**Kick-off: industrial quadcopter for survey, inspection and light transport**

Survey firms and inspection contractors who buy from our catalogue want one electric quadcopter that takes a camera one day and a parcel the next, and travels in an ordinary van. We plan 200 a year.

**Flight**
- Payload 8 kg; take-off mass at most 16 kg; 7.7 kg ready to fly with batteries.
- Thrust at least twice the take-off weight on charged batteries.
- Hover for 15 minutes with full payload.
- 58.8 V at full charge, to suit our ground supplies; 7.2 kW input at full throttle.

**Size**
- Rotors sweep no more than 1.4 x 1.3 m. Height under 600 mm, with 250 mm free beneath for the payload.
- One person sets it up in five minutes without tools. Packed, no piece is longer than 900 mm.

**Handling and weather**
- IP55.
- People will lift it, loaded, by one motor, and carry it on its side or upside down with batteries in.
- It may touch down on two feet while drifting, with a side drag of half its weight.
- Whatever stands up on top takes a 50 N knock from a hand.

**It must fit**
- Existing payloads: a 44 x 72 mm plate with four headed studs on 24 x 36 mm, set 4.5 mm forward of its middle, which enter 9 mm holes and run in 5 mm slots. They need 24 V at 1 A and a data bus.
- Heavy tools: 20 A at battery voltage in flight.
- Our autopilot: 45 g, M3 threads on a 30.5 mm square.
- Motor feet: four M3 on a 30 mm circle, so that spares interchange.

We have the usual light-engineering shop: saws, lathes, mills, routers, presses, welding and plastic printers. Outside firms cast, forge, mould, cut by laser, coat, wind springs and assemble circuit boards.

# The design

## What 16 kg asks of four rotors

The weight is 157 N, so each rotor must reach 78 N and hovers at 39 N. I choose 22 x 11 inch propellers. At 6,400 rpm and 2.5 N m I expect about 97 N each, 388 N in all. That is 1,675 W at the shaft against an ideal 1,233 W, plausible but to be measured.

A 6210 outer-rotor motor of 130 rpm/V gives 0.073 N m per ampere, so 2.5 N m takes 34 A; its controller allows 35 A. Hover needs 2.5 x 39/97 = 1.0 N m, inside the 1.2 N m continuous rating. At 6,400 rpm the motor generates 49 V, so full thrust fades as the batteries empty.

Handling sets the other loads:
- Lifted by one motor: 157 N, 351 mm from the middle of a boom.
- Drifting touchdown on one boom's two legs: 78 N sideways at the ground.
- Upside down: 16 N from each 1.6 kg battery pack.

## Layout: two booms across one body

| Choice | Alternative | At the brief's limits | Decision |
|---|---|---|---|
| Two continuous booms | Four folding arms | An arm hinged at the body's corner puts 97 N x 318 mm = 31 N m through its hinge | In a continuous boom the two rotors' moments balance inside the tube; the joint sees mainly force |
| 22 inch rotors | 18 inch | 22% more hover power: about 14 minutes, not 17, with cells light enough for 8 kg of payload | Short of the 15 minutes asked |
| A pack on each side | Both packs on top | In line, two 162 mm packs take 324 mm of the top's 328 mm, where the antenna has to stand | Side packs also keep the belly free |
| Aluminium booms | Carbon tube of the same section | Saves 71 g a boom | Pins and screws bear directly in the aluminium wall |

Motors stand 702 x 572 mm apart. The rotor discs pass 14 mm from each other front to rear.

## Booms that come off by hand

Each boom is 30 x 1 mm tube. Full thrust gives 97 N x 301 mm = 29 N m, or 48 MPa at the cable window. Lifting by one motor is worse: if it pulls sideways, 31 N m at the window's edge on a section modulus of about 350 mm³ is 90 MPa. 7075-T6 yields near 500 MPa.

A boom leaves horizontally, so thrust doesn't push it out. Two clamps, 100 mm apart, hold it. Each has a cap hinged below and a claw hinged above, whose lever carries an eccentric with 1.2 mm throw that stops 15 degrees past centre. A 2 mm rubber pad takes up tolerance. Lifting by one motor loads the nearer clamp with 157 x 401/100 = 630 N; with the pad's squeeze the claw carries about 400 N. A key on the boom enters the saddle, stops roll and brings the electrical plug with it. One cut corner prevents reversed fitting.

Each saddle sits on a 58 x 1 mm spine tube, held by two bulkheads 52 mm apart. Lifting by one motor twists the spine with up to 157 N x 351 mm = 55 N m, only 11 MPa of shear.

## Packs and payload without tools

Packs drop down side rails onto blade plugs. Each socket floats 0.6 mm each way, more than the rails' 0.25 mm play, so the contacts carry no weight. One knob, turned 115 degrees, drives a bar over each pack. An aluminium yoke under the cover takes their lift to the bay frames.

The payload's studs enter keyholes and slide 9 mm forward. A sprung pin then drops behind the plate; a thumb presses it flush for release.

## Materials at 200 a year

Most metal parts are machined from stock. Moulds are cut only for blades, pack cases, lamp windows and feet.

| Pieces | Material | Process and its demand |
|---|---|---|
| Covers, walls, end plates, tray, doubler | phenolic laminate | routed; flat, with rounded inside corners |
| Pack rails and shoes | phenolic laminate | milled |
| Bulkheads, frames, saddles, pods, keys | aluminium 6061-T6 | milled; pockets follow the cutter's radius |
| Spines | aluminium 6061-T6 | sawn tube; bores have play for stock tolerance |
| Booms, legs | aluminium 7075-T6 | sawn tube |
| Clamps, propeller hubs and bridges | aluminium 7075-T6 | milled; claw plates laser-cut |
| Pins, studs, motor shafts | stainless steel 303 | turned |
| Blades | PA6-GF30 | moulded round brass liners |
| Pack cases | PC-ABS V0 | moulded with side slides |
| Lamp windows, feet | PC, TPE | moulded |
| Mast, knob, pack lids | PA12 | printed |

## Power and signals

Two 7-cell, 14.9 Ah packs in series give 50.4 V nominal and 58.8 V full. Four motors at 31 A take 124 A; a 20 A tool makes 144 A against 150 A contacts and fuses, and 149 A from cells that give ten times their capacity. Near 51 V each motor could draw the full 35 A that its controller allows, and 4 x 35 + 20 = 160 A might blow a pack fuse in flight, so each controller is set to hold its battery current to 31 A. Leads are 10 mm² from the packs, 6 mm² to each saddle and 2.5 mm² to each motor controller, all inside the body and tubes. The motor feeds have no fuse of their own, only the packs'. I accept that so that one blown branch fuse can't stop a rotor in flight. A short could still set a 2.5 mm² lead alight: the pack fuses must be chosen to clear it first, yet carry 144 A through a full-throttle climb.

The autopilot stands on four gel mounts of 0.35 N/mm. With 45 g that is 28 Hz, below the rotors' 48 Hz in unloaded hover. The compass and satellite receiver sit on a mast, away from the heavy currents.

## Air in, water out

Shell seams are bedded in sealant. Cooling air enters slots beside the end plates, meets a baffle and turns through 25 µm water-repellent mesh. Each floor bay has two filtered drains. Boards are coated.

## Assembly and service

Motors and pods are built first, then booms with their wiring. Spines are bonded and pinned into their bulkheads. The board stack, walls and spines close up round the payload mount; covers follow. Blades, packs, booms and legs come off without opening the body. The two booms' signal leads have the same plug on the control board, so motor order must be checked after assembly. Crossed leads would flip the craft at take-off, so each is cut to 230 mm: 30 mm more than its run, and 68 mm too short to reach the other's socket.

## Check against the memo

| Target | Verdict |
|---|---|
| 7.7 kg ready to fly | Missed: estimated 7.62 kg of pieces + 0.24 kg of leads = 7.9 kg, to be weighed; where the structure can lose 0.2 kg has to be worked out, as cells that much lighter would give only 138 A |
| 8 kg payload within 16 kg | To be tested by weighing; 7.9 + 8 = 15.9 kg. Cells of 19.2 Ah would be 0.8 kg heavier and leave 7.3 kg for the payload |
| Twice the weight in thrust | To be tested; calculated 2.3 at 16 kg on a full charge, with each controller held to 31 A |
| 15 minutes' hover | To be tested; 80% of 750 Wh / 2.11 kW = 17 minutes at 15.9 kg, assuming 70% rotor and 85% drive efficiency |
| 58.8 V, 7.2 kW | Voltage met: 14 x 4.2 V. Power to be tested: 4 x 31 A x 58.8 V = 7.3 kW, and 97 N a rotor then needs 92% drive efficiency; at 85% it is about 92 N, still 2.3 times the weight |
| Sweep, height | Met: 1,260 x 1,130 mm of 1,400 x 1,300; 514 mm of 600 |
| 250 mm beneath | Met: 307 mm under the payload pin |
| Packed length 900 mm | Met: boom with motors 777 mm, blades folded inward |
| Five minutes, no tools | To be tested; each leg's clamp screws are set at assembly so that a hand pulls it out with 40 N |
| IP55 | To be tested |
| Lift by one motor | To be tested; 90 MPa in the boom, 400 N on a claw |
| Carrying on its side or upside down | To be tested; 64 N on each bar's stud |
| Drifting touchdown | To be tested; 89 MPa in a leg, about 840 N on a socket screw |
| 50 N knock | To be tested; at the mast's top, 50 N x 57 mm on 297 mm³ = 10 MPa in its stem; at the knob's, at most 50 N x 18.5 mm on 47 mm³ = 20 MPa in its shaft |
| 20 A tool supply | To be tested for heat; only 3% current margin, set by the cells |
| 24 V and data bus | Met: 24 V 1 A supply and a CAN bus of its own |
| Payload, autopilot and motor fits | Hole patterns met: 9 mm holes and 5 mm slots on 24 x 36 mm in a 44 x 72 mm pad; M3 on a 30.5 mm square and on a 30 mm circle. The studs' height is still to be asked of the buyer: the slots' floor is 2.5 mm thick, with 5.5 mm above it for the heads |

The weak spots are mass, the thin current margin and the nylon blades, which need overspeed and fatigue tests.

The model below still lacks the matched fuses and the last 0.2 kg of savings. I won't release it without the fuses, nor for 8 kg of payload until the cells have given 144 A.

design.py (build123d, millimetres) builds the pieces and their assembly, and ends with product, the parts list, where each made piece names the folder of its shop programs. Its other words: bodies: what moves as one, the first standing still; joins: how the copies of a body hold; joints: a tree, each at 0 in the pose drawn; stops: copies that meet at the end of a range; loops: pins that close a linkage; followers: pushed along until they touch; springs: their two ends; cables: drawn only; order: each copy with the way it comes from, and how far; show: about six seconds of the product at work; along: threaded on before the wire is fixed; bends: pressed aside as the other moves; carries: the load of its use; yearly: how many are made in a year; spec: the ratings, loads, sizes and flows of such a product; drives: what moves each axis; tools: tool points with their payload; balances: it walks, flies, swims or balances. Part 1 of 4:

FILE: design.py
"""An H-frame quadcopter with quick-release booms, folding propellers and two side packs."""
import functools
import math

from build123d import *


# ---- Layout. The booms run along x, the spines along y; the mast is at the front (-y).
AXIS_Z = 350                                  # booms and spines above the floor
MOTOR_X, MOTOR_Y = 351, 286
ROTOR_ANGLES = (-50, 53.5, -39, 60.5)         # front left, front right, rear right, rear left
BLADE_FOLDS = (0, 4, 0, 0, -8, 11, 0, 0)
BLADE_RANGES = ((-143, 123), (-133, 143))     # clockwise and anticlockwise blades, until they meet the hub or each other; side by side is 90

# ---- Threads: pitch and clearance hole
PITCH = {2.5: 0.45, 3: 0.5, 4: 0.7, 5: 0.8}
CLEAR = {2.5: 2.9, 3: 3.4, 4: 4.5}

BODY_L, BODY_W, BODY_H, CORNER, PLATE = 328, 114, 80, 9, 1.5
COVER_W, WALL_H = BODY_W - 2 * CORNER, BODY_H - 2 * CORNER
IN_X, IN_Z = BODY_W / 2 - PLATE, BODY_H / 2 - PLATE
END_Y, SPINE_Y, BAY_Y = 160, 108, 60          # stations of the bulkheads and bay frames
BULKHEAD_T, FRAME_T, RIM, HOOP, SPOKE = 5, 6, 4.5, 2.5, 7
WINDOW_R, MOUNT_RIM = 2.5, 5.5
WALL_SCREW_Z, COVER_SCREW_X, END_SCREW_X = 25, 38, 36
SHELL_THREAD = 5.5
VENT_X, VENT_Z = 48, 21
BAFFLE, BAFFLE_WALL, BAFFLE_GAP = (22, 48, 5.5), 1.1, 0.2      # behind each pair of vents, sealed to bulkhead and wall
BAFFLE_OUTLET, BAFFLE_OUTLET_X, FILTER = (8, 30), 40, (13, 35, 0.5, 1)
END_PLATE = (94.6, 76.8)
BREATHER_Y, BREATHER_Z, BREATHER_D = 124, -17, 4
MEMBRANE = (10, 0.3)                          # behind each breather
DRAIN_X, DRAIN_YS, DRAIN_D = 43, (-134, -84, 0, 84, 134), 2.5      # a pair in the floor of each bay
DRAIN_FILTER = (8, 1.5)                       # over each drain; it wicks water out, and stops dust and spray
PORT_Y, PORT, PORT_BODY = -145, (8, 16, 42), (14, 12, 26)
PORT_SCREW_Z, PLUG_SCREW_SINK = 17, (6, 2.5)
PORT_LEAD, PORT_LEAD_NOSE = (8, 10, 22), (10, 8, 18)      # the plug behind the port
LEAD_POST_D, LEAD_THREAD, NOSE_PLAY = 7, 7, 0.1           # two screws from outside draw a lead plug's posts up to the wall
FLAP_T, FLAP_HINGE_D, FLAP_RIM = 2.5, 2, (1.5, 1)
SERVICE_Y, SERVICE_SLOT, SERVICE_SCREW_X = 92, (28, 3.5), 19
ANTENNA_AT, ANTENNA_D = (12, -35), 5
PAYLOAD_PLUG_Y, PAYLOAD_PLUG_D = -84, 16
RADIO_Y, RADIO = 84, (50, 30, 10)

# ---- Payload quick-release, flush with the bottom cover
PAYLOAD = (52, 2 * BAY_Y - FRAME_T, 6.5)
PAYLOAD_PAD, PAYLOAD_POCKET, PAYLOAD_FLOOR = (44, 72), (40, 64), 2.5
PAYLOAD_WINDOW, PAYLOAD_WINDOW_Y = (24, 16), -46
KEYHOLES, KEYHOLE_D, KEYHOLE_SLOT = (24, 36), 9, (9, 5)
PAYLOAD_SCREW_X, PAYLOAD_THREAD = 17, 7
LOCK_D, LOCK_FLANGE, LOCK_STROKE, LOCK_PLAY = 14, (17, 1), 3, 0.1      # a thumb button
LOCK_Y = PAYLOAD_PAD[1] / 2 + 0.2 + LOCK_D / 2                         # just behind the payload's plate, which is as large as the pad
LOCK_SPRING, LOCK_COILS, LOCK_SPRING_FREE, LOCK_SPRING_ROOM = (8, 0.7), 4, 14, (8.5, 6.5)      # 6 N at rest, 10 N pressed
LOCK_TONGUE, TONGUE_BLEND = 22, 4
KEYHOLE_COVER, PAD_PLAY = (46, 70), 0.2

# ---- Board stack
PCB = 1.6
STACK_HOLES = (44, 88)
SPACERS = (6, 20, 12)
POWER_BOARD, FUNCTION_BOARD, TRAY = (76, 100), (56, 100), (54, 98)
POWER_Z = -IN_Z + PAYLOAD[2] + SPACERS[0]
FUNCTION_Z = POWER_Z + PCB + SPACERS[1]
TRAY_Z = FUNCTION_Z + PCB + SPACERS[2]
DAMPER_PITCH, DAMPER = 30.5, (8, 8)           # 30.5 square flight controller pattern
AUTOPILOT = (44, 60, 12)
AUTOPILOT_Z = TRAY_Z + PLATE + DAMPER[1]
PACK_PAD, PORT_PADS, AUX_PLUG = (32, 34), ((32, -12), (32, -22)), (-33, 10)                        # on the power board
FEED_PITCH, FEED_Y, FEED_L, FEED_Z = 10.9, 25, 24.6, 5.5                                           # its XT90 sockets, one at each end
SUPPLY_PLUG, AUTOPILOT_PLUG, SENSOR_PLUG = (-28, 28), (8, -36), (28, 0)                            # on the function board
BOOM_PLUG, ACCESSORY_PLUG = (8, 49), (-10, 49)
AUTOPILOT_PORTS = (-10, 0, 10)

# ---- Spines and saddles. Saddle sizes count from the boom's axis, +y outward.
SPINE_D, SPINE_WALL, SPINE_START = 58, 1, 104
BOND = 0.1                                        # glue gap on a diameter
SPINE_BORE, TUBE_PLAY, LEAD_IN = SPINE_D + 0.3, 0.15, 0.5      # bores take drawn tube as it is sold
SPINE_PIN, PIN_PRESS, PIN_SLIP = (2, 12), 0.02, 0.05           # one through each bulkhead sets the spine's roll and place
CUP_D, CUP_BACK, CUP_FRONT, CUP_SEAT = 62, -63, -21, -35
CUP_ROOM_D, CUP_RECESS, CUP_SCREW_Y, SPINE_SCREW_Y, CUP_SCREW_SEAT = 46, 2, -26.5, -57, 29
CUP_SLOT_PLAY, CUP_ROOM_END = 0.06, -30
BEAM_L, BEAM_H, BEAM_BACK, BEAM_FRONT, BEAM_R = 88, 34, -32, -17.5, 3
KEY, KEY_BACK, KEY_LIP, KEY_PLAY, KEY_CHAMFER = (48, 25), -24, -11.5, 0.1, 0.8
KEY_CORNER, KEY_SCREW_X, KEY_SCREW_SEAT = 5, 20, -18.5
BEAM_FLOOR, BEAM_POCKET, BEAM_POCKET_X = 2.5, (10, 13), 31.5
BEAM_HOLE_X, BEAM_HOLE_D = 34, 2.5
PLUG, PLUG_BACK, SOCKET_BACK = (31, 15), -14.5, -37
SEAT_SCREW, SEAT_THREAD = (-25, 11), 9
DOWEL, DOWEL_Y, DOWEL_DEPTH, DOWEL_PLAY = (3, 8), 5.5, 4, 0.02  # two to a seat

# ---- Boom clamps: a cap hinged below, a claw hinged above, an eccentric lever on the claw
CLAMP_X, CLAMP_W, CLAMP_R, TONGUE, FORK_W = 50, 12, 19.5, 5, 5.2
CAP_PIN, CLAW_PIN, LEVER_PIN = (-7, -24.5), (-7, 23.5), (8.5, 23.5)
PIN_D, PIN_PLAY, LUG_R = 4, 0.04, 4
SEAT_EDGE, CAP_EDGE, CAP_RELIEF = -2.5, -1, 70
CAM_R, CAM_THROW, PAST_CENTRE = 4.2, 1.2, 15
EAR_TOP, EAR_WRAP = 27, 35                    # the ear's hollow reaches over the cam, which so can't climb it
LEVER_T, LEVER_ARC, LEVER_TAIL, LEVER_FORK, LEVER_SLOT = 3, (64, -35), -30, -21, 5
LEVER_WINDOW, LEVER_WINDOW_TILT = 17.5, 8
CLAW_T, CLAW_GAP = 1.9, 0.1
CLAW_NECK = PIN_D + 0.03                      # as in a chain's joining link, the pins are pressed into one plate and the other slips on
CATCH_AT, CATCH_TILT, CATCH_T, CATCH_R = (1.5, -21.2), -6, 0.61, 2.5      # a leaf under the cap
CATCH_ROOT, CATCH_W, CATCH_HOLE, CATCH_ARM = (5.4, 5), 4.2, 2.6, 14.5
CATCH_BENDS, CATCH_THREAD = ((66, 1), (-90, 2)), 6      # each bend's angle and the flat after it
PIN_HEAD, PIN_THREAD, PIN_RELIEF, PIN_SLOT = (6.5, 1.5), 5.8, (2.3, 1.1), (0.8, 0.7)
CLAMP_PAD = (10, 11, 2)                       # round, along, thick; squeezed on the boom in the sleeve's gap
PIN_WASHER = (3.2, 6.5, 1)                    # covers the thread's relief

# ---- Booms
BOOM_D, BOOM_WALL = 30, 1
SLEEVE_D, SLEEVE_WALL, SLEEVE_L, SLEEVE_GAP = 33, 1.4, 136, 15
CAP_BORE = SLEEVE_D + 0.2                     # of a clamp's cap only the pad presses on the boom
BOOM_WINDOW, BOOM_WINDOW_R = (33, 17), 3.5
POD_PIN, POD_PIN_X = (4, 4), -48              # from below through collar and tube; it keeps the motor upright

# ---- Pods. Sizes count from the motor's axis at the height of the boom's, +x outward.
POD_R, POD_BOTTOM, POD_TOP, POD_CHAMFER = 37.5, -13, 11, 4
POD_ROOM_R, POD_STEP, POD_ROOF, POD_CORNER = 36, (32, 6.5), 9, 3.3
COLLAR_R, COLLAR_END, COLLAR_SEAT, COLLAR_HEEL = 16.5, -76, -42, -40
NECK_R, NECK_X = 19, -33
COLLAR_LUG, COLLAR_LUG_X, COLLAR_LUG_Z = (14, 13), -68, -23
COLLAR_SCREWS, COLLAR_SCREW_Z, COLLAR_SLIT = (-71.5, -64.5), -19.5, 1.6
SLIT_SAW_D, SLIT_SAW_AT = 63, (-66, -45)
PASSAGE_D, PASSAGE_Z, PASSAGE_L = 11, 2.5, 25
POD_PLUG, POD_PLUG_NOSE, POD_SOCKET_L, POD_SOCKET_NECK = (20, 12, 8), (16, 8, 6), 10, 4      # inside the boom's end
PLUG_GRIP = 0.04                              # that plug's nose is tight in its socket
LEG_X, LEG_BOSS_R, LEG_SCREW_Y = -29, 10.5, 4
ESC_THREAD, LEG_THREAD = 7.8, 7
COVER_T, COVER_PLAY = 1.2, 0.1
POD_DRAIN_Y, POD_DRAIN_D = 28, 1.5
ESC_Z, ESC_R, ESC_FLAT = -8.8, 35, 28.5
ESC_SCREW_R, ESC_SCREW_ANGLES, ESC_BOSS_D = 31, (45, 135, 225, 315), 6.5
ESC_PAD, ESC_PAD_X = (36, 38, 3.5), 6         # squeezed to 3; it also buries the five wires' joints, which are clipped to 1.5
PHASE_X, PHASE_PITCH, PHASE_D = 21, 13, 3.5
LEAD_D, LEAD_SLEEVE_L = 2.4, 7                # the sleeves end above the vents
ESC_SUPPLY, ESC_SIGNAL = (-8.5, 4), (-25, 15)
LAMP_W, LAMP_TOP, LAMP_FLANGE = 31, -2, (36, 1.2)

# ---- Motors: 6210 outer rotor, 24 slots, 28 magnets
BEARING = (8, 19, 6)                          # 698, sealed
LOWER_BEARING_Z, UPPER_BEARING_Z = 10, 25.5
PILOT_D = BEARING[1] + 0.06
PRELOAD, PRELOAD_FREE, PRELOAD_SET = (15.5, 18.8, 0.5), 1.45, 1       # holds the outer rings against the base's lip with 20 N
PRELOAD_Z, PILOT_BOSS = LOWER_BEARING_Z - PRELOAD_SET, (11, 8)
SPACER_L = UPPER_BEARING_Z - LOWER_BEARING_Z - BEARING[2]
INNER_SPACER, OUTER_SPACER = (8.1, 10.5), (16.5, 18.9)
BASE_R, BASE_TOP, BASE_FLOOR, BASE_POCKET = 33, 16.8, 13, (18, 31.5)
BASE_TUBE_R, BASE_SHOULDER_R, BASE_LIP_D, BASE_LIP_Z = 12, 13.5, 16.5, 32.5
BASE_VENTS, BASE_VENT_D, BASE_VENT_Z = 12, 2, 13.9      # level with the floor, which drains through them
MOTOR_PCD = 30                                # four M3, the usual 6210 motor foot
STATOR_Z, STATOR_H, STATOR_R, STATOR_YOKE_R, SLOTS = 19.5, 10, 31, 18, 24
BELL_R, BELL_IN_R, BELL_BOTTOM, BELL_TOP, MAGNETS, MAGNET_R = 34, 33, 17.3, 32.5, 28, 31.4
LID_R, LID_RIM, LID_CROWN, LID_TOP, LID_HUB_R = 36.5, (35.6, 36.8), 38, 40, 12.5
LID_SPIGOT_Z, LID_ROOF, LID_ROOM_R, LID_HUB_Z, LID_NOSE_R = 30.8, 35.3, 31.5, 33.2, 5.5
FAN_SLOTS, FAN_SLOT_W = 18, 6.35
SHAFT_HEAD = (12, 2)                          # pilot of the propeller hub
SHAFT_END, SHAFT_PRESS, SHAFT_THREAD = 10.6, 0.03, 9

# ---- Propellers, 22 x 11 inch: about 97 N at 6,400 rpm and 2.5 N m, when each blade pulls 1.5 kN on its pivot
HUB_PCD, HUB_SCREW_ANGLE, HUB_PILOT_DEPTH = 18, 20, 2.3
HUB_LUG_R, HUB_LUG_BLEND = 3.7, 6.5           # all four screws sit level and are alike: 5 of thread, tips 2.5 above the base's lip
HUB_FOOT, HUB_TOP, ARM_TOP, BOSS_TOP, BOSS_R, HUB_BLEND = 41, 44, 47, 48.5, 7, 20
SADDLE_FLAT, SADDLE_R = 11, 6.5               # the hollow between the bosses
PIVOT_R, WASHER_T, WASHER_D = 22.5, 0.5, 16
ROOT_R, ROOT_T = 11.5, 7
LINER = (8.1, 13, ROOT_T)                     # knurled and moulded into the eye
SPRING, SPRING_FREE, SPRING_SET = (8.4, 15, 0.5), 1.3, 0.9      # curved spring washer, 75 N as set
BLADE_Z = BOSS_TOP + WASHER_T + ROOT_T / 2
BUSH_SEAT, BUSH_PLAY = 1.5, 0.04                                # the bush stands in a seat of the boss
BUSH = (4.2, 8 - BUSH_PLAY, BUSH_SEAT + ROOT_T + 2 * WASHER_T + SPRING_SET)      # clamped between boss and bridge
BRIDGE_Z, BRIDGE_T, BRIDGE_W, BRIDGE_END_R, BRIDGE_EDGE = BOSS_TOP - BUSH_SEAT + BUSH[2], 3, 7, 7, 1
BLADE_SECTIONS = 36
# From the pivot outward: station, leading and trailing edge across, their heights, thickness, camber, land
BLADE_ROWS = [(1, 10.5, -10.5, 0, 0, 5, 0, 4.4), (10, 11.5, -11, 0, 0, 5, 0, 4), (18, 12, -12.5, 0.5, -2, 5, 0.3, 2.8),
              (28, 14, -17.5, 1.5, -6.5, 4.6, 1, 1.2), (40, 16, -21, 2.5, -9.5, 4.2, 1.6, 1), (58, 18, -22, 3.5, -9, 4, 1.8, 1),
              (88, 18, -20, 3.5, -8, 3.6, 1.7, 1), (128, 16.5, -17, 3, -6, 3.1, 1.4, 1), (168, 14.5, -14, 2.5, -4, 2.6, 1.1, 1),
              (208, 12.5, -11.5, 2, -2.5, 2.1, 0.8, 1), (240, 10.5, -10, 1.5, -1, 1.8, 0.5, 1), (250, 6, -10, 1.2, -0.3, 1.5, 0.3, 1),
              (256.5, -6, -11, 0.6, 0.4, 1.2, 0, 1)]

# ---- Legs
LEG_D, LEG_WALL = 16, 0.8
SOCKET_D, SOCKET_L, SOCKET_FLOOR, SOCKET_TOP = 19, 23, 4, -12
EARS, EAR_Z, EAR_SCREW_X, SOCKET_SLIT = (28, 8, 7), -16.5, 11.3, (1.6, -8)
FERRULE_D, FERRULE_L, FERRULE_FLOOR = 18, 15, 2
FERRULE_BARB = (19, 2, 1)                     # across, high, lead-in
FOOT_D, FOOT_TOP_D, FOOT_H, FOOT_SOLE, FOOT_FLUTES = 26, 20.5, 16, 4, 12
LEG_L = AXIS_Z + SOCKET_TOP - SOCKET_FLOOR - FOOT_SOLE - FERRULE_FLOOR

# ---- Mast. Rows: height, lean toward +y, half width, half length, six-sidedness
MAST_Y, MAST_SKIRT, MAST_CABLE_D = -93, (37, 31, 5), 7
MAST_SCREW_ROWS = ((20, -8), (12, 18))
DOUBLER, DOUBLER_Y = (92, 38, 3), -86         # leads a knock on the mast to the cover's screws
MAST_ROWS = [(14, 0, 29, 29.5, 0.02), (16, 1, 24, 25, 0.02), (19, 3, 15.5, 19, 0.01), (24, 4.5, 10.5, 16, 0), (31, 6, 8.5, 14, 0),
             (47, 13, 7.3, 11.5, 0), (67, 21, 6.5, 9.5, 0), (86, 25, 6.2, 11.4, 0), (98, 28, 9.5, 17, 0.01), (105, 30.5, 16, 23, 0.02),
             (110, 32, 26, 27, 0.035), (113, 32, 29, 29, 0.04)]
CAP_ROWS = [(0, 0, 29, 29, 0.04), (3.5, 0, 29, 29, 0.04), (11, -1.5, 19.8, 19.8, 0.05)]
CAP_PANEL, CAP_PANEL_AT, CAP_PANEL_LEAN = (6, 16, 0.6), (23.3, -0.7, 7.2), 40
CAP_SPIGOT, GNSS = (22, 2), (37, 8)
WHIP, WHIP_AT, WHIP_LEAN = (3, 38), (-4, 22), 22      # the radio's antenna, in the stem
GASKET_D, GASKET_BORE, GASKET_T, GASKET_SET = 68, 58, 1.5, 1      # foam in a groove of the skirt

# ---- Pack latch, locked over the packs. Heights count from the top cover.
KNOB_ROWS = [(5.5, 29, 16), (11, 28.5, 15), (15, 26, 11.5), (18, 22, 7), (19.5, 18, 3.5)]
KNOB_SEAM, KNOB_PANEL = (0.8, 1.2), (15.5, 2, 0.6)      # high and deep, between grip and plate; the oval in its crown
KNOB_ANGLE, CRANK_R, CRANK_EAR_R, CRANK_Z, LATCH_TURN = 55, 22, 5, (3.5, 6), 115
KNOB_SHAFT, LATCH_BUSH, LATCH_FLANGE = 8, (14, 2.5), (17, 1.5)
SEAL_CORD, SEAL_ROOM = 1.5, (10.4, 1.9)       # O-ring on the knob's shaft
SEAL_LEAD, SEAL_LEAD_ANGLE, SEAL_COLLAR = 1.5, 18, 10      # the ring's lead-in, edges rounded; the knob's collar keeps the ring below it
SHAFT_LEAD = 1                                # the same slope on the shaft's end, where the ring goes on
STOP_R, STOP_PIN, STOP_SLOT = 13, (3, 12), (3.4, 2.5)      # a pin in a slot under the knob stops it at locked
PLUNGER, PLUNGER_GAP, BALL_D, BALL_STROKE, DIMPLE = (4, 9), 0.2, 2.5, 0.8, 0.5      # opposite the pin; it clicks in at locked and at open
CRANK_BUSH = (3.1, 4, 3)
BAR_L, BAR_W, BAR_T, BAR_Z, GUIDE_X = 64, 12, 3.04, 0.2, 38
STUD_HEAD, STUD_L, STUD_THREAD = (8, 1.2), 5, 5
YOKE_T, YOKE_RAIL, YOKE_BAR, YOKE_EYE, YOKE_END_R = 5, 7, 9, (8.8, 13.5), 4.5
YOKE_NOTCH, YOKE_LUG = 14.5, (26, 6)          # in the bay frames
BAR_SLOT = (GUIDE_X - CRANK_R - 0.5, math.sqrt(GUIDE_X ** 2 + CRANK_R ** 2 - 2 * GUIDE_X * CRANK_R * math.cos(math.radians(LATCH_TURN))))

# ---- Pack mounts
MOUNT_T, MOUNT_Y, MOUNT_Z, MOUNT_LEDGE = 9, 65, (-26, 28), -20
MOUNT_TRACK, MOUNT_LIP, MOUNT_SCREW_Z = (55, 6.5), 51, (-14, 20)
PACK_PLUG, PACK_PLUG_NECK, PACK_PLUG_Z = (8, 48, 20), (12, 28, 8), -6
PACK_PLUG_SCREW, BLADE_CONTACT, BLADE_Y = (14, -15), (1.2, 10, 8), 12
SENSE_PIN, SENSE_PIN_Y, CONTACT_PLAY = (1.5, 6), 2.5, 0.1              # the thermistor's two pins, between the blades
GUIDE_PIN, GUIDE_PIN_Y, GUIDE_TIP, GUIDE_PLAY = (3.5, 12), 21, (1.5, 2.5), 0.04      # they find the socket from 1 off, before any contact meets
CONTACT_TIP = 0.4
PACK_LEAD, PACK_LEAD_NOSE = (8, 26, 14), (10, 24, 5)                   # the plug behind it
TRACK_FLARE, SHOE_CORNER, SHOE_BEVEL = (2, 4), (3, 6), (2.5, 30)       # lead-ins

PACK_X, PACK_Z = 115, -1.5
CELLS, CELL_COUNT, CELL_T = (75, 150, 70), 7, 7      # foam between the cells takes up their scatter and 8% of swelling
CASE_ROOM, CASE_DRAFT, CASE_WALL, CASE_L, CASE_END = (76, 71), 1.5, 2.4, 162, 2      # room and skin widen by the draft toward the lid
CASE_CORNER, CASE_END_R = 3, 1.2              # inside the long corners and round the closed end
CASE_RIB, CASE_RIB_PITCH, CASE_FRAME, CASE_FRAME_T = (91, 83, 8), 40, (87, 81, 7), 9
CASE_RIB_T, CASE_RIB_PAIR = (2.6, 1.8), 4.4   # each wide rib is cored into two
CASE_WINDOW, CASE_WINDOW_Y, CASE_BAY, CASE_STRINGER = 22, (-58, -20, 20, 58), 15, (2.4, 82)
LID_PLUG_L, LID_COLLAR, LID_SCREW, LID_SCREW_SINK = 7, 4, (29, -75.5), 1.7
LID_BORDER = (3.5, 0.6)                       # round its raised panel
SHOE_T, SHOE_PLAY, SHOE_SCREW_Z, SHOE_BOSS_D, SOCKET_H = 6, 0.25, (-8, 20), 8, 14
SHOE_INSERT_DEPTHS = (8.5, 10.5, 10.5, 10.5)  # the first stands on the duct
DUCT_H, DUCT_END_Y, DUCT_WALLS, DUCT_WINDOW = 34, 35, (2, 2.5), (44, 25, 2)      # the leads' way from the lid to the socket
BRAID, BRAID_X, BRAID_Z = (11, 2.4), -39.4, 6.4      # 10 mm2 of flat copper braid in its sleeve
TERMINAL, TERMINAL_X, LUG, LUG_Y = (10, 3.8), -22, (6, 2.4), 11      # on the protection board and on the socket's back
FLOAT, SOCKET_FLANGE, CUSHION = 0.6, (69, 2.5), (64, 3)      # the socket floats on foam, so that the rails carry the pack and no contact does
SOCKET_PEG, SOCKET_PEG_Y, SOCKET_STOP_D = (5, 5), 30.5, 8    # its pegs in the shoe take the force of plugging
PACK_FOAM = (65, 60, 1.5, 5)


# ---- Helpers

def spot(at, out):
    """A place on a face, its z pointing out of the work."""
    return Location(Plane(at, z_dir=out))


def polar(r, angle):
    return r * math.cos(math.radians(angle)), r * math.sin(math.radians(angle))


def grid(x, y):
    return [(a * x / 2, b * y / 2) for a in (-1, 1) for b in (-1, 1)]


def holes(places, d, depth=None):
    with Locations(*places):
        if depth:
            Cylinder(d / 2, depth, align=(Align.CENTER, Align.CENTER, Align.MAX), mode=Mode.SUBTRACT)
        else:
            Hole(d / 2)


def tapped(places, d, depth):
    """Blind tapped holes, drilled two pitches deeper than the thread."""
    holes(places, d, depth)
    holes(places, d - PITCH[d], depth + 2 * PITCH[d])


def countersunk(places, d, depth):
    """Holes for ISO 10642 heads."""
    with Locations(*places):
        Cone(0.01, 1.12 * d, 1.12 * d, align=(Align.CENTER, Align.CENTER, Align.MAX), mode=Mode.SUBTRACT)
    holes(places, CLEAR[d], depth)


def led_in(places, d):
    """The chamfer at the mouth of a bore."""
    with Locations(*places):
        Cone(d / 2 - LEAD_IN, d / 2 + LEAD_IN, 2 * LEAD_IN, align=(Align.CENTER, Align.CENTER, Align.MAX), mode=Mode.SUBTRACT)


def slab(sketch, low, high, plane=Plane.XY, mode=Mode.ADD):
    """Extrudes a sketch between two heights over a plane."""
    extrude(plane.offset(low) * sketch, high - low, dir=plane.z_dir, mode=mode)


def ring(outer, inner=0):
    with BuildSketch() as sketch:
        Circle(outer)
        if inner:
            Circle(inner, mode=Mode.SUBTRACT)
    return sketch.sketch


def pad(w, h, r=0, at=((0, 0),)):
    with BuildSketch() as sketch:
        with Locations(*at):
            RectangleRounded(w, h, r) if r else Rectangle(w, h)
    return sketch.sketch


def turned(points, mode=Mode.ADD):
    """Revolves an outline of (radius, height) about z."""
    with BuildSketch(Plane.XZ) as outline:
        Polygon(*points, align=None)
    revolve(outline.sketch, Axis.Z, mode=mode)


def eased(sketch, r):
    """A pocket's outline as a cutter of radius r leaves it."""
    with BuildSketch() as result:
        for face in sketch.faces():
            add(Face(face.outer_wire().offset_2d(-r).offset_2d(r)))
    return result.sketch


def faired(rows, count):
    """Rows at even steps along curves that pass through the given ones without overshoot."""
    steps = [math.hypot(b[0] - a[0], 2 * max(abs(v - u) for u, v in zip(a[1:], b[1:]))) for a, b in zip(rows, rows[1:])]
    rates = [[(v - u) / h for u, v in zip(a, b)] for a, b, h in zip(rows, rows[1:], steps)]
    slopes = [rates[0], *([2 * p * q / (p + q) if p * q > 0 else 0 for p, q in zip(a, b)] for a, b in zip(rates, rates[1:])), rates[-1]]
    out = []
    for i in range(count):
        s, k = i * sum(steps) / (count - 1), 0
        while k < len(steps) - 1 and s > steps[k]:
            s, k = s - steps[k], k + 1
        t, h = s / steps[k], steps[k]
        out.append([(1 + 2 * t) * (1 - t) ** 2 * a + t * (1 - t) ** 2 * h * p + t * t * (3 - 2 * t) * b + t * t * (t - 1) * h * q
                    for a, b, p, q in zip(rows[k], rows[k + 1], slopes[k], slopes[k + 1])])
    return out


def make_tube(d, wall, length):
    with BuildPart() as tube:
        slab(ring(d / 2, d / 2 - wall), 0, length)
    return tube.part


# ---- Fuselage. Walls, bulkheads and frames are drawn lying flat, with the craft's up along their y.

IN_CORNER = CORNER - PLATE * (2 - math.sqrt(2))
STATIONS = [side * y for y in (END_Y, SPINE_Y, BAY_Y) for side in (-1, 1)]
TOP_HOLES = [(0, -END_Y), (0, END_Y), *grid(2 * COVER_SCREW_X, 2 * SPINE_Y)]
BOTTOM_HOLES = [*grid(2 * COVER_SCREW_X, 2 * END_Y), *grid(2 * COVER_SCREW_X, 2 * SPINE_Y)]
DRAINS = [(side * DRAIN_X, y) for y in DRAIN_YS for side in (-1, 1)]
SERVICE_SCREWS = [(side * SERVICE_SCREW_X, 0) for side in (-1, 1)]
SERVICE_HOLES = [(x, SERVICE_Y) for x, _ in SERVICE_SCREWS]
STOP_AT, PLUNGER_AT = (STOP_R, 0), (-STOP_R, 0)
MAST_SCREWS = [(side * x, y) for x, y in MAST_SCREW_ROWS for side in (-1, 1)]
MAST_HOLES = [(x, MAST_Y + y) for x, y in MAST_SCREWS]
GUIDE_HOLES = [(GUIDE_X, 0), (-GUIDE_X, 0)]
WALL_HOLES = [(y, z) for y in STATIONS[:4] for z in (-WALL_SCREW_Z, 0, WALL_SCREW_Z)]
MOUNT_HOLES = [(y, z) for y in STATIONS[4:] for z in MOUNT_SCREW_Z]
PACK_PLUG_HOLES = [(side * PACK_PLUG_SCREW[0], PACK_PLUG_SCREW[1]) for side in (-1, 1)]
PORT_HOLES = [(PORT_Y, side * PORT_SCREW_Z) for side in (-1, 1)]
BREATHERS = [(side * BREATHER_Y, BREATHER_Z) for side in (-1, 1)]
WALL_DRILLS = [(CLEAR[2.5], WALL_HOLES), (CLEAR[3], MOUNT_HOLES + PACK_PLUG_HOLES), (BREATHER_D, BREATHERS)]
END_PLATE_HOLES = [(side * END_SCREW_X, 0) for side in (-1, 1)]
CORNER_TAPS = [spot((a * (IN_X - IN_CORNER / 2), b * (IN_Z - IN_CORNER / 2), 0), (a, b, 0)) for a, b in grid(2, 2)]
WALL_TAPS = [spot((a * IN_X, z, 0), (a, 0, 0)) for a in (-1, 1) for z in (-WALL_SCREW_Z, 0, WALL_SCREW_Z)]
END_TAPS = CORNER_TAPS + WALL_TAPS + [spot((x, b * IN_Z, 0), (0, b, 0)) for x, b in ((0, 1), (-COVER_SCREW_X, -1), (COVER_SCREW_X, -1))]
SPINE_TAPS = CORNER_TAPS + WALL_TAPS + [spot((a * COVER_SCREW_X, b * IN_Z, 0), (0, b, 0)) for a, b in grid(2, 2)]
BULKHEAD_PIN = spot((0, -IN_Z, 0), (0, -1, 0))
MOUNT_TAPS = [spot((a * IN_X, z, 0), (a, 0, 0)) for a in (-1, 1) for z in MOUNT_SCREW_Z]
YOKE_TAPS = [spot((x, IN_Z - YOKE_T, 0), (0, 1, 0)) for x, _ in GUIDE_HOLES]
FRAME_HOLES = [(side * PAYLOAD_SCREW_X, -IN_Z + PAYLOAD[2] / 2) for side in (-1, 1)]
PAYLOAD_TAPS = [spot((x, y, PAYLOAD[2] / 2), (0, y, 0)) for x, y in grid(2 * PAYLOAD_SCREW_X, PAYLOAD[1])]
STRIP_HOLES = [spot((0, y, PLATE), (0, 0, 1)) for y in STATIONS]
STRIP_HALF = CORNER / math.sqrt(2)
STRIP_SECTION = [(-STRIP_HALF + PLATE, 0), (STRIP_HALF - PLATE, 0), (STRIP_HALF, PLATE), (-STRIP_HALF, PLATE)]


def octagon(inset=0):
    """The inside of the shell, set in by inset."""
    with BuildSketch() as sketch:
        Rectangle(2 * (IN_X - inset), 2 * (IN_Z - inset))
        chamfer(sketch.vertices(), IN_CORNER - inset * (2 - math.sqrt(2)))
    return sketch.sketch


def tongued(size, r, play=0):
    """A plate with a tongue round the payload's lock."""
    with BuildSketch() as sketch:
        RectangleRounded(size[0] + 2 * play, size[1] + 2 * play, r + play)
        with Locations((0, LOCK_Y / 2)):
            SlotCenterToCenter(LOCK_Y, LOCK_TONGUE + 2 * play, rotation=90)
        fillet(sketch.vertices().filter_by(lambda v: math.dist((abs(v.X), v.Y), (LOCK_TONGUE / 2, size[1] / 2)) < 1), TONGUE_BLEND - play)
    return sketch.sketch


def make_top_cover():
    with BuildPart() as cover:
        slab(pad(COVER_W, BODY_L), 0, PLATE)
        holes(TOP_HOLES + SERVICE_HOLES, CLEAR[2.5])
        holes([*MAST_HOLES, STOP_AT], CLEAR[3])
        holes([*GUIDE_HOLES, PLUNGER_AT], CLEAR[4])
        holes([(0, MAST_Y)], MAST_CABLE_D + 3)
        holes([(0, 0)], LATCH_BUSH[0] + BOND)
        holes([ANTENNA_AT], ANTENNA_D + BOND)
        slab(pad(*SERVICE_SLOT, 1.6, [(0, SERVICE_Y)]), 0, PLATE, mode=Mode.SUBTRACT)
    return cover.part


def make_mast_doubler():
    with BuildPart() as doubler:
        slab(pad(*DOUBLER[:2], 4, [(0, DOUBLER_Y)]), 0, DOUBLER[2])
        holes(MAST_HOLES, CLEAR[3])
        holes([(0, MAST_Y)], MAST_CABLE_D + 3)
    return doubler.part


def make_bottom_cover():
    with BuildPart() as cover:
        slab(pad(COVER_W, BODY_L), 0, PLATE)
        holes(BOTTOM_HOLES, CLEAR[2.5])
        holes(DRAINS, DRAIN_D)
        holes([(0, PAYLOAD_PLUG_Y)], PAYLOAD_PLUG_D + BOND)
        slab(tongued(PAYLOAD_PAD, 6, PAD_PLAY), 0, PLATE, mode=Mode.SUBTRACT)
    return cover.part


def make_left_wall():
    with BuildPart() as wall:
        slab(pad(BODY_L, WALL_H), 0, PLATE)
        for d, places in WALL_DRILLS:
            holes(places, d)
        slab(pad(PACK_PLUG_NECK[1] + 0.4, PACK_PLUG_NECK[2] + 0.4, 2, [(0, PACK_PLUG_Z)]), 0, PLATE, mode=Mode.SUBTRACT)
    return wall.part


def make_right_wall():
    with BuildPart() as wall:
        add(make_left_wall())
        slab(pad(PORT_BODY[1] + 0.2, PORT_BODY[2] + 0.2, 2, [(PORT_Y, 0)]), 0, PLATE, mode=Mode.SUBTRACT)
        holes(PORT_HOLES, CLEAR[3])
    return wall.part


def make_corner_strip():
    with BuildPart() as strip:
        with BuildSketch(Plane.XZ):
            Polygon(*STRIP_SECTION, align=None)
        extrude(amount=BODY_L / 2, both=True)
        holes(STRIP_HOLES, CLEAR[2.5], PLATE)
    return strip.part


def make_end_plate():
    with BuildPart() as plate:
        slab(pad(*END_PLATE), 0, PLATE)
        holes([(0, 0)], SPINE_BORE + 0.3)
        holes(END_PLATE_HOLES, CLEAR[2.5])
    return plate.part


def bulkhead_web(reach):
    """A rim, a hoop round the spine and four spokes; the windows reach out to x = reach."""
    with BuildSketch() as windows:
        add(octagon(RIM))
        Rectangle(2 * reach, BODY_H, mode=Mode.INTERSECT)
        Circle(SPINE_D / 2 + HOOP, mode=Mode.SUBTRACT)
        Rectangle(BODY_W, SPOKE, mode=Mode.SUBTRACT)
        Rectangle(SPOKE, BODY_H, mode=Mode.SUBTRACT)
    with BuildSketch() as web:
        add(octagon())
        add(eased(windows.sketch, WINDOW_R), mode=Mode.SUBTRACT)
        Circle(SPINE_BORE / 2, mode=Mode.SUBTRACT)
    return web.sketch


def bulkhead_blank(reach):
    """The spine enters from +z."""
    with BuildPart() as blank:
        slab(bulkhead_web(reach), -BULKHEAD_T / 2, BULKHEAD_T / 2)
        led_in([(0, 0, BULKHEAD_T / 2)], SPINE_BORE)
        holes([BULKHEAD_PIN], SPINE_PIN[0] - PIN_PRESS, SPINE_PIN[1])
    return blank.part


def make_end_bulkhead():
    with BuildPart() as bulkhead:
        add(bulkhead_blank(VENT_X - 3))
        vents = pad(2 * (IN_X - VENT_X), VENT_Z - SPOKE / 2, WINDOW_R, grid(2 * IN_X, VENT_Z + SPOKE / 2))
        slab(vents, -BULKHEAD_T, BULKHEAD_T, mode=Mode.SUBTRACT)
        tapped(END_TAPS, 2.5, SHELL_THREAD)
        holes(END_PLATE_HOLES, 2.5)
    return bulkhead.part


def make_spine_bulkhead():
    with BuildPart() as bulkhead:
        add(bulkhead_blank(IN_X))
        tapped(SPINE_TAPS, 2.5, SHELL_THREAD)
    return bulkhead.part


def make_bay_frame():
    with BuildSketch() as window:
        add(octagon(RIM))
        Rectangle(2 * (IN_X - MOUNT_RIM), BODY_H, mode=Mode.INTERSECT)
        with Locations((-IN_X, IN_Z), (IN_X, IN_Z)):
            RectangleRounded(2 * (IN_X - YOKE_LUG[0]), 2 * (YOKE_T + YOKE_LUG[1]), WINDOW_R, mode=Mode.SUBTRACT)
        with Locations((0, -IN_Z)):
            Trapezoid(PAYLOAD[0] + 4 * PAYLOAD[2], 2 * PAYLOAD[2], 45, mode=Mode.SUBTRACT)
    with BuildPart() as frame:
        slab(octagon(), -FRAME_T / 2, FRAME_T / 2)
        slab(eased(window.sketch, WINDOW_R), -FRAME_T, FRAME_T, mode=Mode.SUBTRACT)
        slab(pad(YOKE_NOTCH, 2 * YOKE_T, WINDOW_R, [(x, IN_Z) for x, _ in GUIDE_HOLES]), -FRAME_T, FRAME_T, mode=Mode.SUBTRACT)
        tapped(CORNER_TAPS, 2.5, SHELL_THREAD)
        holes(MOUNT_TAPS, 3, MOUNT_RIM + 1)
        holes(YOKE_TAPS, 3, YOKE_LUG[1] + 1)
        holes(FRAME_HOLES, CLEAR[3])
    return frame.part


def make_vent_baffle():
    """Drawn like a bulkhead, on whose inner face it stands. A jet or driven rain strikes its back wall and runs out again over the lower
    vent's sill; the air turns aside to an outlet that lies behind the end plate, 6 above the floor."""
    (width, height, depth), outer = BAFFLE, IN_X - BAFFLE_GAP
    inlet = outer - BAFFLE_WALL - VENT_X
    with BuildPart() as baffle:
        slab(pad(width, height, 1, [(outer - width / 2, 0)]), 0, depth)
        slab(pad(width - 2 * BAFFLE_WALL, 2 * VENT_Z, 1, [(outer - width / 2, 0)]), BAFFLE_WALL, depth - BAFFLE_WALL, mode=Mode.SUBTRACT)
        slab(pad(inlet, 2 * VENT_Z, 1, [(VENT_X + inlet / 2, 0)]), 0, BAFFLE_WALL, mode=Mode.SUBTRACT)
        slab(pad(*BAFFLE_OUTLET, 2, [(BAFFLE_OUTLET_X, 0)]), depth - BAFFLE_WALL, depth, mode=Mode.SUBTRACT)
    return baffle.part


def make_vent_filter():
    """Water-repellent polyester mesh of 25 um over the baffle's outlet: it holds 5 kPa, and the air presses with 0.45 at 27 m/s."""
    with BuildPart() as mesh:
        slab(pad(*FILTER[:2], FILTER[3]), 0, FILTER[2])
    return mesh.part


LOCK_SEAT = PAYLOAD[2] - LOCK_STROKE - LOCK_FLANGE[1]
LOCK_TOP, LOCK_TIP = LOCK_SEAT + LOCK_FLANGE[1], -PLATE - LOCK_STROKE
LOCK_SPRING_Z, LOCK_SPRING_L = LOCK_TOP - LOCK_SPRING_ROOM[1], LOCK_SPRING_ROOM[1] + LOCK_STROKE
LOCK_R, LOCK_FLANGE_R = (LOCK_D - LOCK_PLAY) / 2, (LOCK_FLANGE[0] - LOCK_PLAY) / 2
LOCK_OUTSIDE = [(LOCK_R - 0.5, LOCK_TIP), (LOCK_R, LOCK_TIP + 0.5), (LOCK_R, LOCK_SEAT), (LOCK_FLANGE_R, LOCK_SEAT), (LOCK_FLANGE_R, LOCK_TOP)]


def make_payload_mount():
    """The payload's plate presses the lock pin in as its four studs go up through the keyholes. It slides forward, and the pin
    springs out behind its edge. There the pin stands free: a thumb presses it flush, and the plate slides back."""
    width, length, height = PAYLOAD
    with BuildSketch() as keyholes:
        with Locations(*grid(*KEYHOLES)):
            SlotCenterToCenter(*KEYHOLE_SLOT, rotation=90)
            with Locations((0, KEYHOLE_SLOT[0] / 2)):
                Circle(KEYHOLE_D / 2)
    with BuildPart() as mount:
        slab(pad(width, length), 0, height)
        slab(tongued(PAYLOAD_PAD, 6), -PLATE, 0)
        slab(pad(*PAYLOAD_POCKET, 4), PAYLOAD_FLOOR - PLATE, height, mode=Mode.SUBTRACT)
        slab(keyholes.sketch, -PLATE, height, mode=Mode.SUBTRACT)
        slab(pad(*PAYLOAD_WINDOW, 4, [(0, PAYLOAD_WINDOW_Y)]), 0, height, mode=Mode.SUBTRACT)
        holes(grid(*STACK_HOLES), 3)
        holes([(0, LOCK_Y)], LOCK_D)
        holes([(0, LOCK_Y, height)], LOCK_FLANGE[0], height - LOCK_SEAT)
        tapped(PAYLOAD_TAPS, 3, PAYLOAD_THREAD)
    return mount.part


def make_lock_pin():
    with BuildPart() as pin:
        turned([(0, LOCK_TIP), *LOCK_OUTSIDE, (0, LOCK_TOP)])
        holes([(0, 0, LOCK_TOP)], *LOCK_SPRING_ROOM)
    return pin.part


def make_lock_spring():
    return make_tube(*LOCK_SPRING, LOCK_SPRING_L)


def make_keyhole_cover():
    """Keeps the water that comes through the keyholes and past the lock pin from the boards."""
    with BuildPart() as cover:
        slab(tongued(KEYHOLE_COVER, 4), 0, PLATE)
    return cover.part


def make_stack_plate(size, thickness):
    with BuildPart() as plate:
        slab(pad(*size, 4), 0, thickness)
        holes(grid(*STACK_HOLES), 3.2)
    return plate.part

def make_power_board():
    with BuildPart() as board:
        add(make_stack_plate(POWER_BOARD, PCB))
        holes([*grid(2 * PACK_PAD[0], 2 * PACK_PAD[1]), *PORT_PADS], 4.4)      # for the pigtails of 10 mm2
        holes(grid(FEED_PITCH, 2 * FEED_Y), 3.8)
    return board.part


def make_function_board():
    return make_stack_plate(FUNCTION_BOARD, PCB)


def make_autopilot_tray():
    with BuildPart() as tray:
        add(make_stack_plate(TRAY, PLATE))
        holes(grid(DAMPER_PITCH, DAMPER_PITCH), 3.2)
        slab(pad(32, 26, 4, [(0, -35), (0, 35)]), 0, PLATE, mode=Mode.SUBTRACT)      # cable ways
        holes([(0, 0)], 24)
    return tray.part


# ---- Spines, saddles and clamps

SPINE_L = MOTOR_Y + CUP_SEAT - SPINE_START
SPINE_HOLES = [spot((0, side * SPINE_D / 2, SPINE_L + SPINE_SCREW_Y - CUP_SEAT), (0, side, 0)) for side in (-1, 1)]
SPINE_PIN_HOLES = [spot((0, SPINE_D / 2, y - SPINE_START), (0, 1, 0)) for y in (SPINE_Y, END_Y)]
CUP_SPINE_HOLES = [spot((0, side * CUP_D / 2, SPINE_SCREW_Y), (0, side, 0)) for side in (-1, 1)]
CUP_BEAM_HOLES = [spot((0, side * CUP_D / 2, CUP_SCREW_Y), (0, side, 0)) for side in (-1, 1)]
CUP_OUTSIDE = [(CUP_D / 2 - 0.5, CUP_BACK), (CUP_D / 2, CUP_BACK + 0.5), (CUP_D / 2, CUP_FRONT - 0.5), (CUP_D / 2 - 0.5, CUP_FRONT)]
CUP_INSIDE = [(SPINE_BORE / 2 + LEAD_IN, CUP_BACK), (SPINE_BORE / 2, CUP_BACK + LEAD_IN), (SPINE_BORE / 2, CUP_SEAT),
              (CUP_ROOM_D / 2, CUP_SEAT), (CUP_ROOM_D / 2, CUP_ROOM_END)]
BEAM_CUP_TAPS = [spot((0, side * BEAM_H / 2, CUP_SCREW_Y), (0, side, 0)) for side in (-1, 1)]
BEAM_SEAT_TAPS = [spot((a * BEAM_L / 2, b * SEAT_SCREW[1], SEAT_SCREW[0]), (a, 0, 0)) for a, b in grid(2, 2)]
BEAM_DOWELS = [spot((a * BEAM_L / 2, b * DOWEL_Y, SEAT_SCREW[0]), (a, 0, 0)) for a, b in grid(2, 2)]
BEAM_HOLES = [(side * BEAM_HOLE_X, 0) for side in (-1, 1)]
KEY_SCREWS = [(side * KEY_SCREW_X, 0) for side in (-1, 1)]
SEAT_HOLES = [(SEAT_SCREW[0], side * SEAT_SCREW[1]) for side in (-1, 1)]
SEAT_DOWELS = [(SEAT_SCREW[0], side * DOWEL_Y) for side in (-1, 1)]
CAM_CENTRE = tuple(Vector(LEVER_PIN) + Vector(polar(CAM_THROW, 180 - PAST_CENTRE)))[:2]
CATCH_LAND = Pos(CATCH_AT) * Rot(0, 0, CATCH_TILT)
CATCH_TAP = CATCH_LAND * Rot(90, 0, 0)
WINDOW_FLOOR = Rot(0, 0, LEVER_WINDOW_TILT) * Pos(LEVER_WINDOW, 0)
CLAW_PITCH = LEVER_PIN[0] - CLAW_PIN[0]
CLAW_HOLES = [(-CLAW_PITCH / 2, 0), (CLAW_PITCH / 2, 0)]
CLAW_W = CLAMP_W + 2 * (CLAW_T + CLAW_GAP)


def make_spine():
    with BuildPart() as spine:
        add(make_tube(SPINE_D, SPINE_WALL, SPINE_L))
        holes(SPINE_HOLES, 2.2, 3)
        holes(SPINE_PIN_HOLES, SPINE_PIN[0] + PIN_SLIP, 3)
    return spine.part


def make_spine_cup():
    """Along z, which points outward on the craft. The slot's corners follow the beam's, and leave no way into the spine."""
    with BuildPart() as cup:
        recess = [(SPINE_D / 2, CUP_FRONT), (SPINE_D / 2, CUP_FRONT - CUP_RECESS), (0, CUP_FRONT - CUP_RECESS), (0, CUP_ROOM_END)]
        turned(CUP_OUTSIDE + recess + CUP_INSIDE[::-1])
        slab(pad(BEAM_H + CUP_SLOT_PLAY, 2 * (BEAM_FRONT - BEAM_BACK), BEAM_R, [(0, BEAM_FRONT)]), -CUP_D, CUP_D, Plane.YZ, Mode.SUBTRACT)
        holes(CUP_SPINE_HOLES, 2.2, 4)
        holes(CUP_BEAM_HOLES, CLEAR[3], CUP_D / 2)
        holes(CUP_BEAM_HOLES, 5.8, CUP_D / 2 - CUP_SCREW_SEAT)
    return cup.part


def key_outline(play=0):
    """One corner is cut off, so that the boom and its plug enter one way up only."""
    with BuildSketch() as sketch:
        Rectangle(KEY[0] - play, KEY[1] - play)
        chamfer(sketch.vertices().group_by(Axis.X)[-1].sort_by(Axis.Y)[-1], KEY_CORNER)
        fillet(sketch.vertices(), 3)
    return sketch.sketch


def make_saddle_beam():
    """Along x, its pockets open toward the boom (+z)."""
    with BuildPart() as beam:
        slab(pad(BEAM_L, BEAM_H), BEAM_BACK, BEAM_FRONT)
        fillet(beam.edges().filter_by(Axis.X).group_by(Axis.Z)[0], BEAM_R)
        slab(key_outline(), BEAM_BACK + BEAM_FLOOR, BEAM_FRONT, mode=Mode.SUBTRACT)
        slab(pad(*BEAM_POCKET, 3, [(-BEAM_POCKET_X, 0), (BEAM_POCKET_X, 0)]), BEAM_BACK + BEAM_FLOOR, BEAM_FRONT, mode=Mode.SUBTRACT)
        slab(pad(PLUG[0] + 0.4, PLUG[1] + 0.4, 3), BEAM_BACK, BEAM_FRONT, mode=Mode.SUBTRACT)
        holes(KEY_SCREWS, 2.5)
        holes(BEAM_HOLES, BEAM_HOLE_D)
        holes(BEAM_CUP_TAPS, 3, 6)
        tapped(BEAM_SEAT_TAPS, 3, SEAT_THREAD)
        holes(BEAM_DOWELS, DOWEL[0] - PIN_PRESS, DOWEL_DEPTH)
        holes(BEAM_DOWELS, 2.8, DOWEL_DEPTH + 0.6)
    return beam.part


def tongue_relief():
    return pad(40, 20, at=[(CAP_PIN[0], CAP_PIN[1] + LUG_R + 0.3 - 10)])


def make_clamp_seat():
    """Clamp pieces are drawn flat: x outward, y up, z along the boom."""
    with BuildSketch() as outline:
        Polygon((BEAM_BACK, -BEAM_H / 2), (-20, -BEAM_H / 2), (CAP_PIN[0] - 2.6, CAP_PIN[1] - 3), (CAP_PIN[0] + LUG_R, CAP_PIN[1]),
                (SEAT_EDGE, -CLAMP_R), (SEAT_EDGE, CLAMP_R), (CLAW_PIN[0] + LUG_R, CLAW_PIN[1]), (CLAW_PIN[0] - 2.6, CLAW_PIN[1] + 3),
                (-20, BEAM_H / 2), (BEAM_BACK, BEAM_H / 2), align=None)
        fillet(outline.vertices().group_by(Axis.X)[0], BEAM_R)
        with Locations(CAP_PIN, CLAW_PIN):
            Circle(LUG_R)
        Circle(SLEEVE_D / 2 + 0.02, mode=Mode.SUBTRACT)
    with BuildPart() as seat:
        slab(outline.sketch, -CLAMP_W / 2, CLAMP_W / 2)
        slab(tongue_relief(), TONGUE / 2, CLAMP_W, mode=Mode.SUBTRACT)
        slab(tongue_relief(), -CLAMP_W, -TONGUE / 2, mode=Mode.SUBTRACT)
        holes([CAP_PIN, CLAW_PIN], PIN_D)
        holes(SEAT_HOLES, CLEAR[3])
        holes(SEAT_DOWELS, DOWEL[0] + DOWEL_PLAY)
    return seat.part


def make_clamp_cap():
    face, lip = (CAM_CENTRE[0] - polar(CAM_R, angle)[0] for angle in (0, EAR_WRAP))
    with BuildSketch() as outline:
        Circle(CLAMP_R)
        with Locations((CAP_EDGE - CLAMP_R, 0)):
            Rectangle(2 * CLAMP_R, 2 * CLAMP_R, mode=Mode.SUBTRACT)
        Polygon((CAP_EDGE, SLEEVE_D / 2), (face, SLEEVE_D / 2), (face, CAM_CENTRE[1]), (lip, CAM_CENTRE[1]), (lip, EAR_TOP), (CAP_EDGE + 1, EAR_TOP),
                (CAP_EDGE, EAR_TOP - 1), align=None)
        with Locations(CAM_CENTRE):
            Circle(CAM_R, mode=Mode.SUBTRACT)
        Polygon((CAP_EDGE, -SLEEVE_D / 2), (CAP_EDGE, CAP_PIN[1] + LUG_R), (CAP_PIN[0], CAP_PIN[1] + LUG_R),
                tuple(Vector(CAP_PIN) + Vector(polar(LUG_R, -55)))[:2], polar(CLAMP_R, -55), align=None)
        with Locations(CAP_PIN):
            Circle(LUG_R)
        Circle(CAP_BORE / 2, mode=Mode.SUBTRACT)
        with Locations(Rot(0, 0, CAP_RELIEF)):      # lets the cap swing off the sleeve
            Rectangle(CAP_BORE / 2, 10, align=(Align.MIN, Align.MIN), mode=Mode.SUBTRACT)
    with BuildPart() as cap:
        slab(outline.sketch, -CLAMP_W / 2, CLAMP_W / 2)
        slab(pad(20, 20, at=[(CAP_EDGE - 10, CAP_PIN[1])]), -FORK_W / 2, FORK_W / 2, mode=Mode.SUBTRACT)
        slab(CATCH_LAND * pad(20, 10, at=[(0, -5)]), -FORK_W / 2, FORK_W / 2, mode=Mode.SUBTRACT)
        holes([CAP_PIN], PIN_D)
        holes([CATCH_TAP], 2.5, CATCH_THREAD)
    return cap.part


def make_clamp_pad():
    """Stuck into the cap. It gives the clamp about 150 N of squeeze, whatever the pins and the eccentric stray."""
    with BuildPart() as rubber:
        slab(ring(CAP_BORE / 2, CAP_BORE / 2 - CLAMP_PAD[2]) & pad(CAP_BORE, CLAMP_PAD[0], at=[(CAP_BORE / 2, 0)]), -CLAMP_PAD[1] / 2, CLAMP_PAD[1] / 2)
    return rubber.part


def make_clamp_catch():
    """Drawn flat, its hump up. The hump stands in the lever's fork and hooks behind the tail, which takes about 12 N to pull over it."""
    with BuildSketch(Plane.XZ) as side:
        with BuildLine():
            run = Line((0, CATCH_T / 2), (CATCH_ARM, CATCH_T / 2))
            for angle, flat in CATCH_BENDS:
                bend = JernArc(run @ 1, run % 1, CATCH_R + CATCH_T / 2, angle)
                run = PolarLine(bend @ 1, flat, direction=bend % 1)
        trace(line_width=CATCH_T)
    with BuildPart() as catch:
        extrude(side.sketch, CATCH_W / 2, dir=(0, 1, 0), both=True)
        slab(pad(*CATCH_ROOT, 0.5), 0, CATCH_T)
        holes([(0, 0)], CATCH_HOLE)
    return catch.part


def make_clamp_lever():
    inner, outer = CLAMP_R + 0.03, CLAMP_R + LEVER_T
    knee = polar(CLAMP_R + LEVER_T / 2, LEVER_ARC[1])
    with BuildSketch() as outline:
        Circle(outer)
        Polygon((0, 0), polar(60, LEVER_ARC[1]), polar(60, 15), polar(60, LEVER_ARC[0]), align=None, mode=Mode.INTERSECT)
        Polygon(CAM_CENTRE, polar(inner, LEVER_ARC[0]), polar(outer, 28), tuple(Vector(CAM_CENTRE) + Vector(polar(CAM_R, 40)))[:2], align=None)
        with Locations(CAM_CENTRE):
            Circle(CAM_R)
        with Locations((knee[0], (knee[1] + LEVER_TAIL + LEVER_T / 2) / 2)):
            SlotCenterToCenter(knee[1] - LEVER_TAIL - LEVER_T / 2, LEVER_T, rotation=90)
        Circle(inner, mode=Mode.SUBTRACT)
    with BuildPart() as lever:
        slab(outline.sketch, -CLAMP_W / 2, CLAMP_W / 2)
        slab(pad(20, 20, at=[(knee[0], LEVER_FORK - 10)]), -LEVER_SLOT / 2, LEVER_SLOT / 2, mode=Mode.SUBTRACT)
        slab(WINDOW_FLOOR * pad(10, 40, at=[(5, 0)]), -LEVER_SLOT / 2, LEVER_SLOT / 2, mode=Mode.SUBTRACT)
        holes([LEVER_PIN], PIN_D)
    return lever.part


def make_claw_plate():
    with BuildPart() as plate:
        with BuildSketch():
            SlotCenterToCenter(CLAW_PITCH, 2 * LUG_R)
        extrude(amount=CLAW_T)
        holes(CLAW_HOLES, PIN_D)
    return plate.part


def pin_outline(head, length, thread, neck=None):
    """A shoulder pin from its M3 tip up to its head, whose underside is z = 0."""
    r, tip = (PIN_D - PIN_PLAY) / 2, -length - thread
    under_head = [(r, -CLAW_T), (neck / 2, 0.4 - CLAW_T), (neck / 2, 0)] if neck else [(r, 0)]
    return [(1.1, tip), (1.5, tip + 0.4), (1.5, -length), (r - 0.2, -length), (r, 0.2 - length), *under_head, (head[0] / 2, 0),
            (head[0] / 2, head[1] - 0.4), (head[0] / 2 - 0.4, head[1])]


def make_pin(head, length, thread, neck=None):
    with BuildPart() as pin:
        turned([(0, -length - thread), *pin_outline(head, length, thread, neck), (0, head[1])])
        slab(ring(PIN_D / 2, PIN_RELIEF[0] / 2), -length - PIN_RELIEF[1], -length, mode=Mode.SUBTRACT)
        slab(pad(2 * head[0], PIN_SLOT[0]), head[1] - PIN_SLOT[1], head[1], mode=Mode.SUBTRACT)
    return pin.part


def make_claw_pin():
    return make_pin(PIN_HEAD, CLAW_W, PIN_THREAD, CLAW_NECK)


def make_cap_pin():
    return make_pin(PIN_HEAD, CLAMP_W, PIN_THREAD)


# ---- Booms. Their window faces +z as drawn, and the saddle on the craft.

BOOM_L = 2 * (MOTOR_X + COLLAR_SEAT)
KEY_HOLES = [spot((x, 0, SLEEVE_D / 2), (0, 0, 1)) for x, _ in KEY_SCREWS]
BOOM_PIN_HOLES = [spot((side * (MOTOR_X + POD_PIN_X), -BOOM_D / 2, 0), (0, -1, 0)) for side in (-1, 1)]


def make_boom_tube():
    with BuildPart() as tube:
        slab(ring(BOOM_D / 2, BOOM_D / 2 - BOOM_WALL), -BOOM_L / 2, BOOM_L / 2, Plane.YZ)
        slab(pad(*BOOM_WINDOW, BOOM_WINDOW_R), 0, BOOM_D, mode=Mode.SUBTRACT)
        holes(KEY_HOLES, 1.7, 6)
        holes(BOOM_PIN_HOLES, POD_PIN[0], 3)
    return tube.part


def make_boom_sleeve():
    with BuildPart() as sleeve:
        slab(ring(SLEEVE_D / 2, SLEEVE_D / 2 - SLEEVE_WALL), -SLEEVE_L / 2, SLEEVE_L / 2, Plane.YZ)
        slab(pad(2 * SLEEVE_L, SLEEVE_GAP), -SLEEVE_D, 0, mode=Mode.SUBTRACT)
        slab(pad(*BOOM_WINDOW, BOOM_WINDOW_R), 0, SLEEVE_D, mode=Mode.SUBTRACT)
        holes(KEY_HOLES, 1.7, 6)
    return sleeve.part


def make_boom_key():
    """Enters the beam's pocket, so that the boom can neither roll nor slide, and carries the plug. +z is outward."""
    with BuildPart() as key:
        slab(key_outline(KEY_PLAY), KEY_BACK, KEY_LIP)
        chamfer(key.edges().group_by(Axis.Z)[0], KEY_CHAMFER)
        slab(ring((SLEEVE_D + BOND) / 2), -KEY[0], KEY[0], Plane.YZ, Mode.SUBTRACT)
        slab(pad(PLUG[0] + BOND, PLUG[1] + BOND, 3), KEY_BACK, 0, mode=Mode.SUBTRACT)
        holes(KEY_SCREWS, 2.4)
        holes([spot((x, 0, KEY_BACK), (0, 0, -1)) for x, _ in KEY_SCREWS], 4.6, KEY_SCREW_SEAT - KEY_BACK)
    return key.part


# ---- Pods

ESC_SCREWS = [polar(ESC_SCREW_R, angle) for angle in ESC_SCREW_ANGLES]
MOTOR_SCREWS = [polar(MOTOR_PCD / 2, 45 + 90 * k) for k in range(4)]
PHASES = [(PHASE_X, k * PHASE_PITCH) for k in (-1, 0, 1)]
LEG_SCREWS = [(0, side * LEG_SCREW_Y) for side in (-1, 1)]
COLLAR_HOLES = [spot((x, -COLLAR_LUG[1] / 2, COLLAR_SCREW_Z), (0, -1, 0)) for x in COLLAR_SCREWS]
POD_PIN_HOLE = spot((POD_PIN_X, 0, -COLLAR_R), (0, 0, -1))
POD_DRAINS = [(0, side * POD_DRAIN_Y) for side in (-1, 1)]
COVER_Z = POD_BOTTOM + COVER_T


def pod_room(radius, play=0, bosses=False):
    """A round room less the leg's boss, and less the controller's bosses if asked."""
    with BuildSketch() as room:
        Circle(radius)
        with Locations((LEG_X - 10, 0)):
            SlotCenterToCenter(20, 2 * (LEG_BOSS_R + play), mode=Mode.SUBTRACT)
        for angle in ESC_SCREW_ANGLES if bosses else ():
            with Locations(polar(ESC_SCREW_R + 5, angle)):
                SlotCenterToCenter(10, ESC_BOSS_D, rotation=angle, mode=Mode.SUBTRACT)
    return eased(room.sketch, POD_CORNER)


def lamp_opening():
    return pad(20, LAMP_W, at=[(POD_R, 0)])
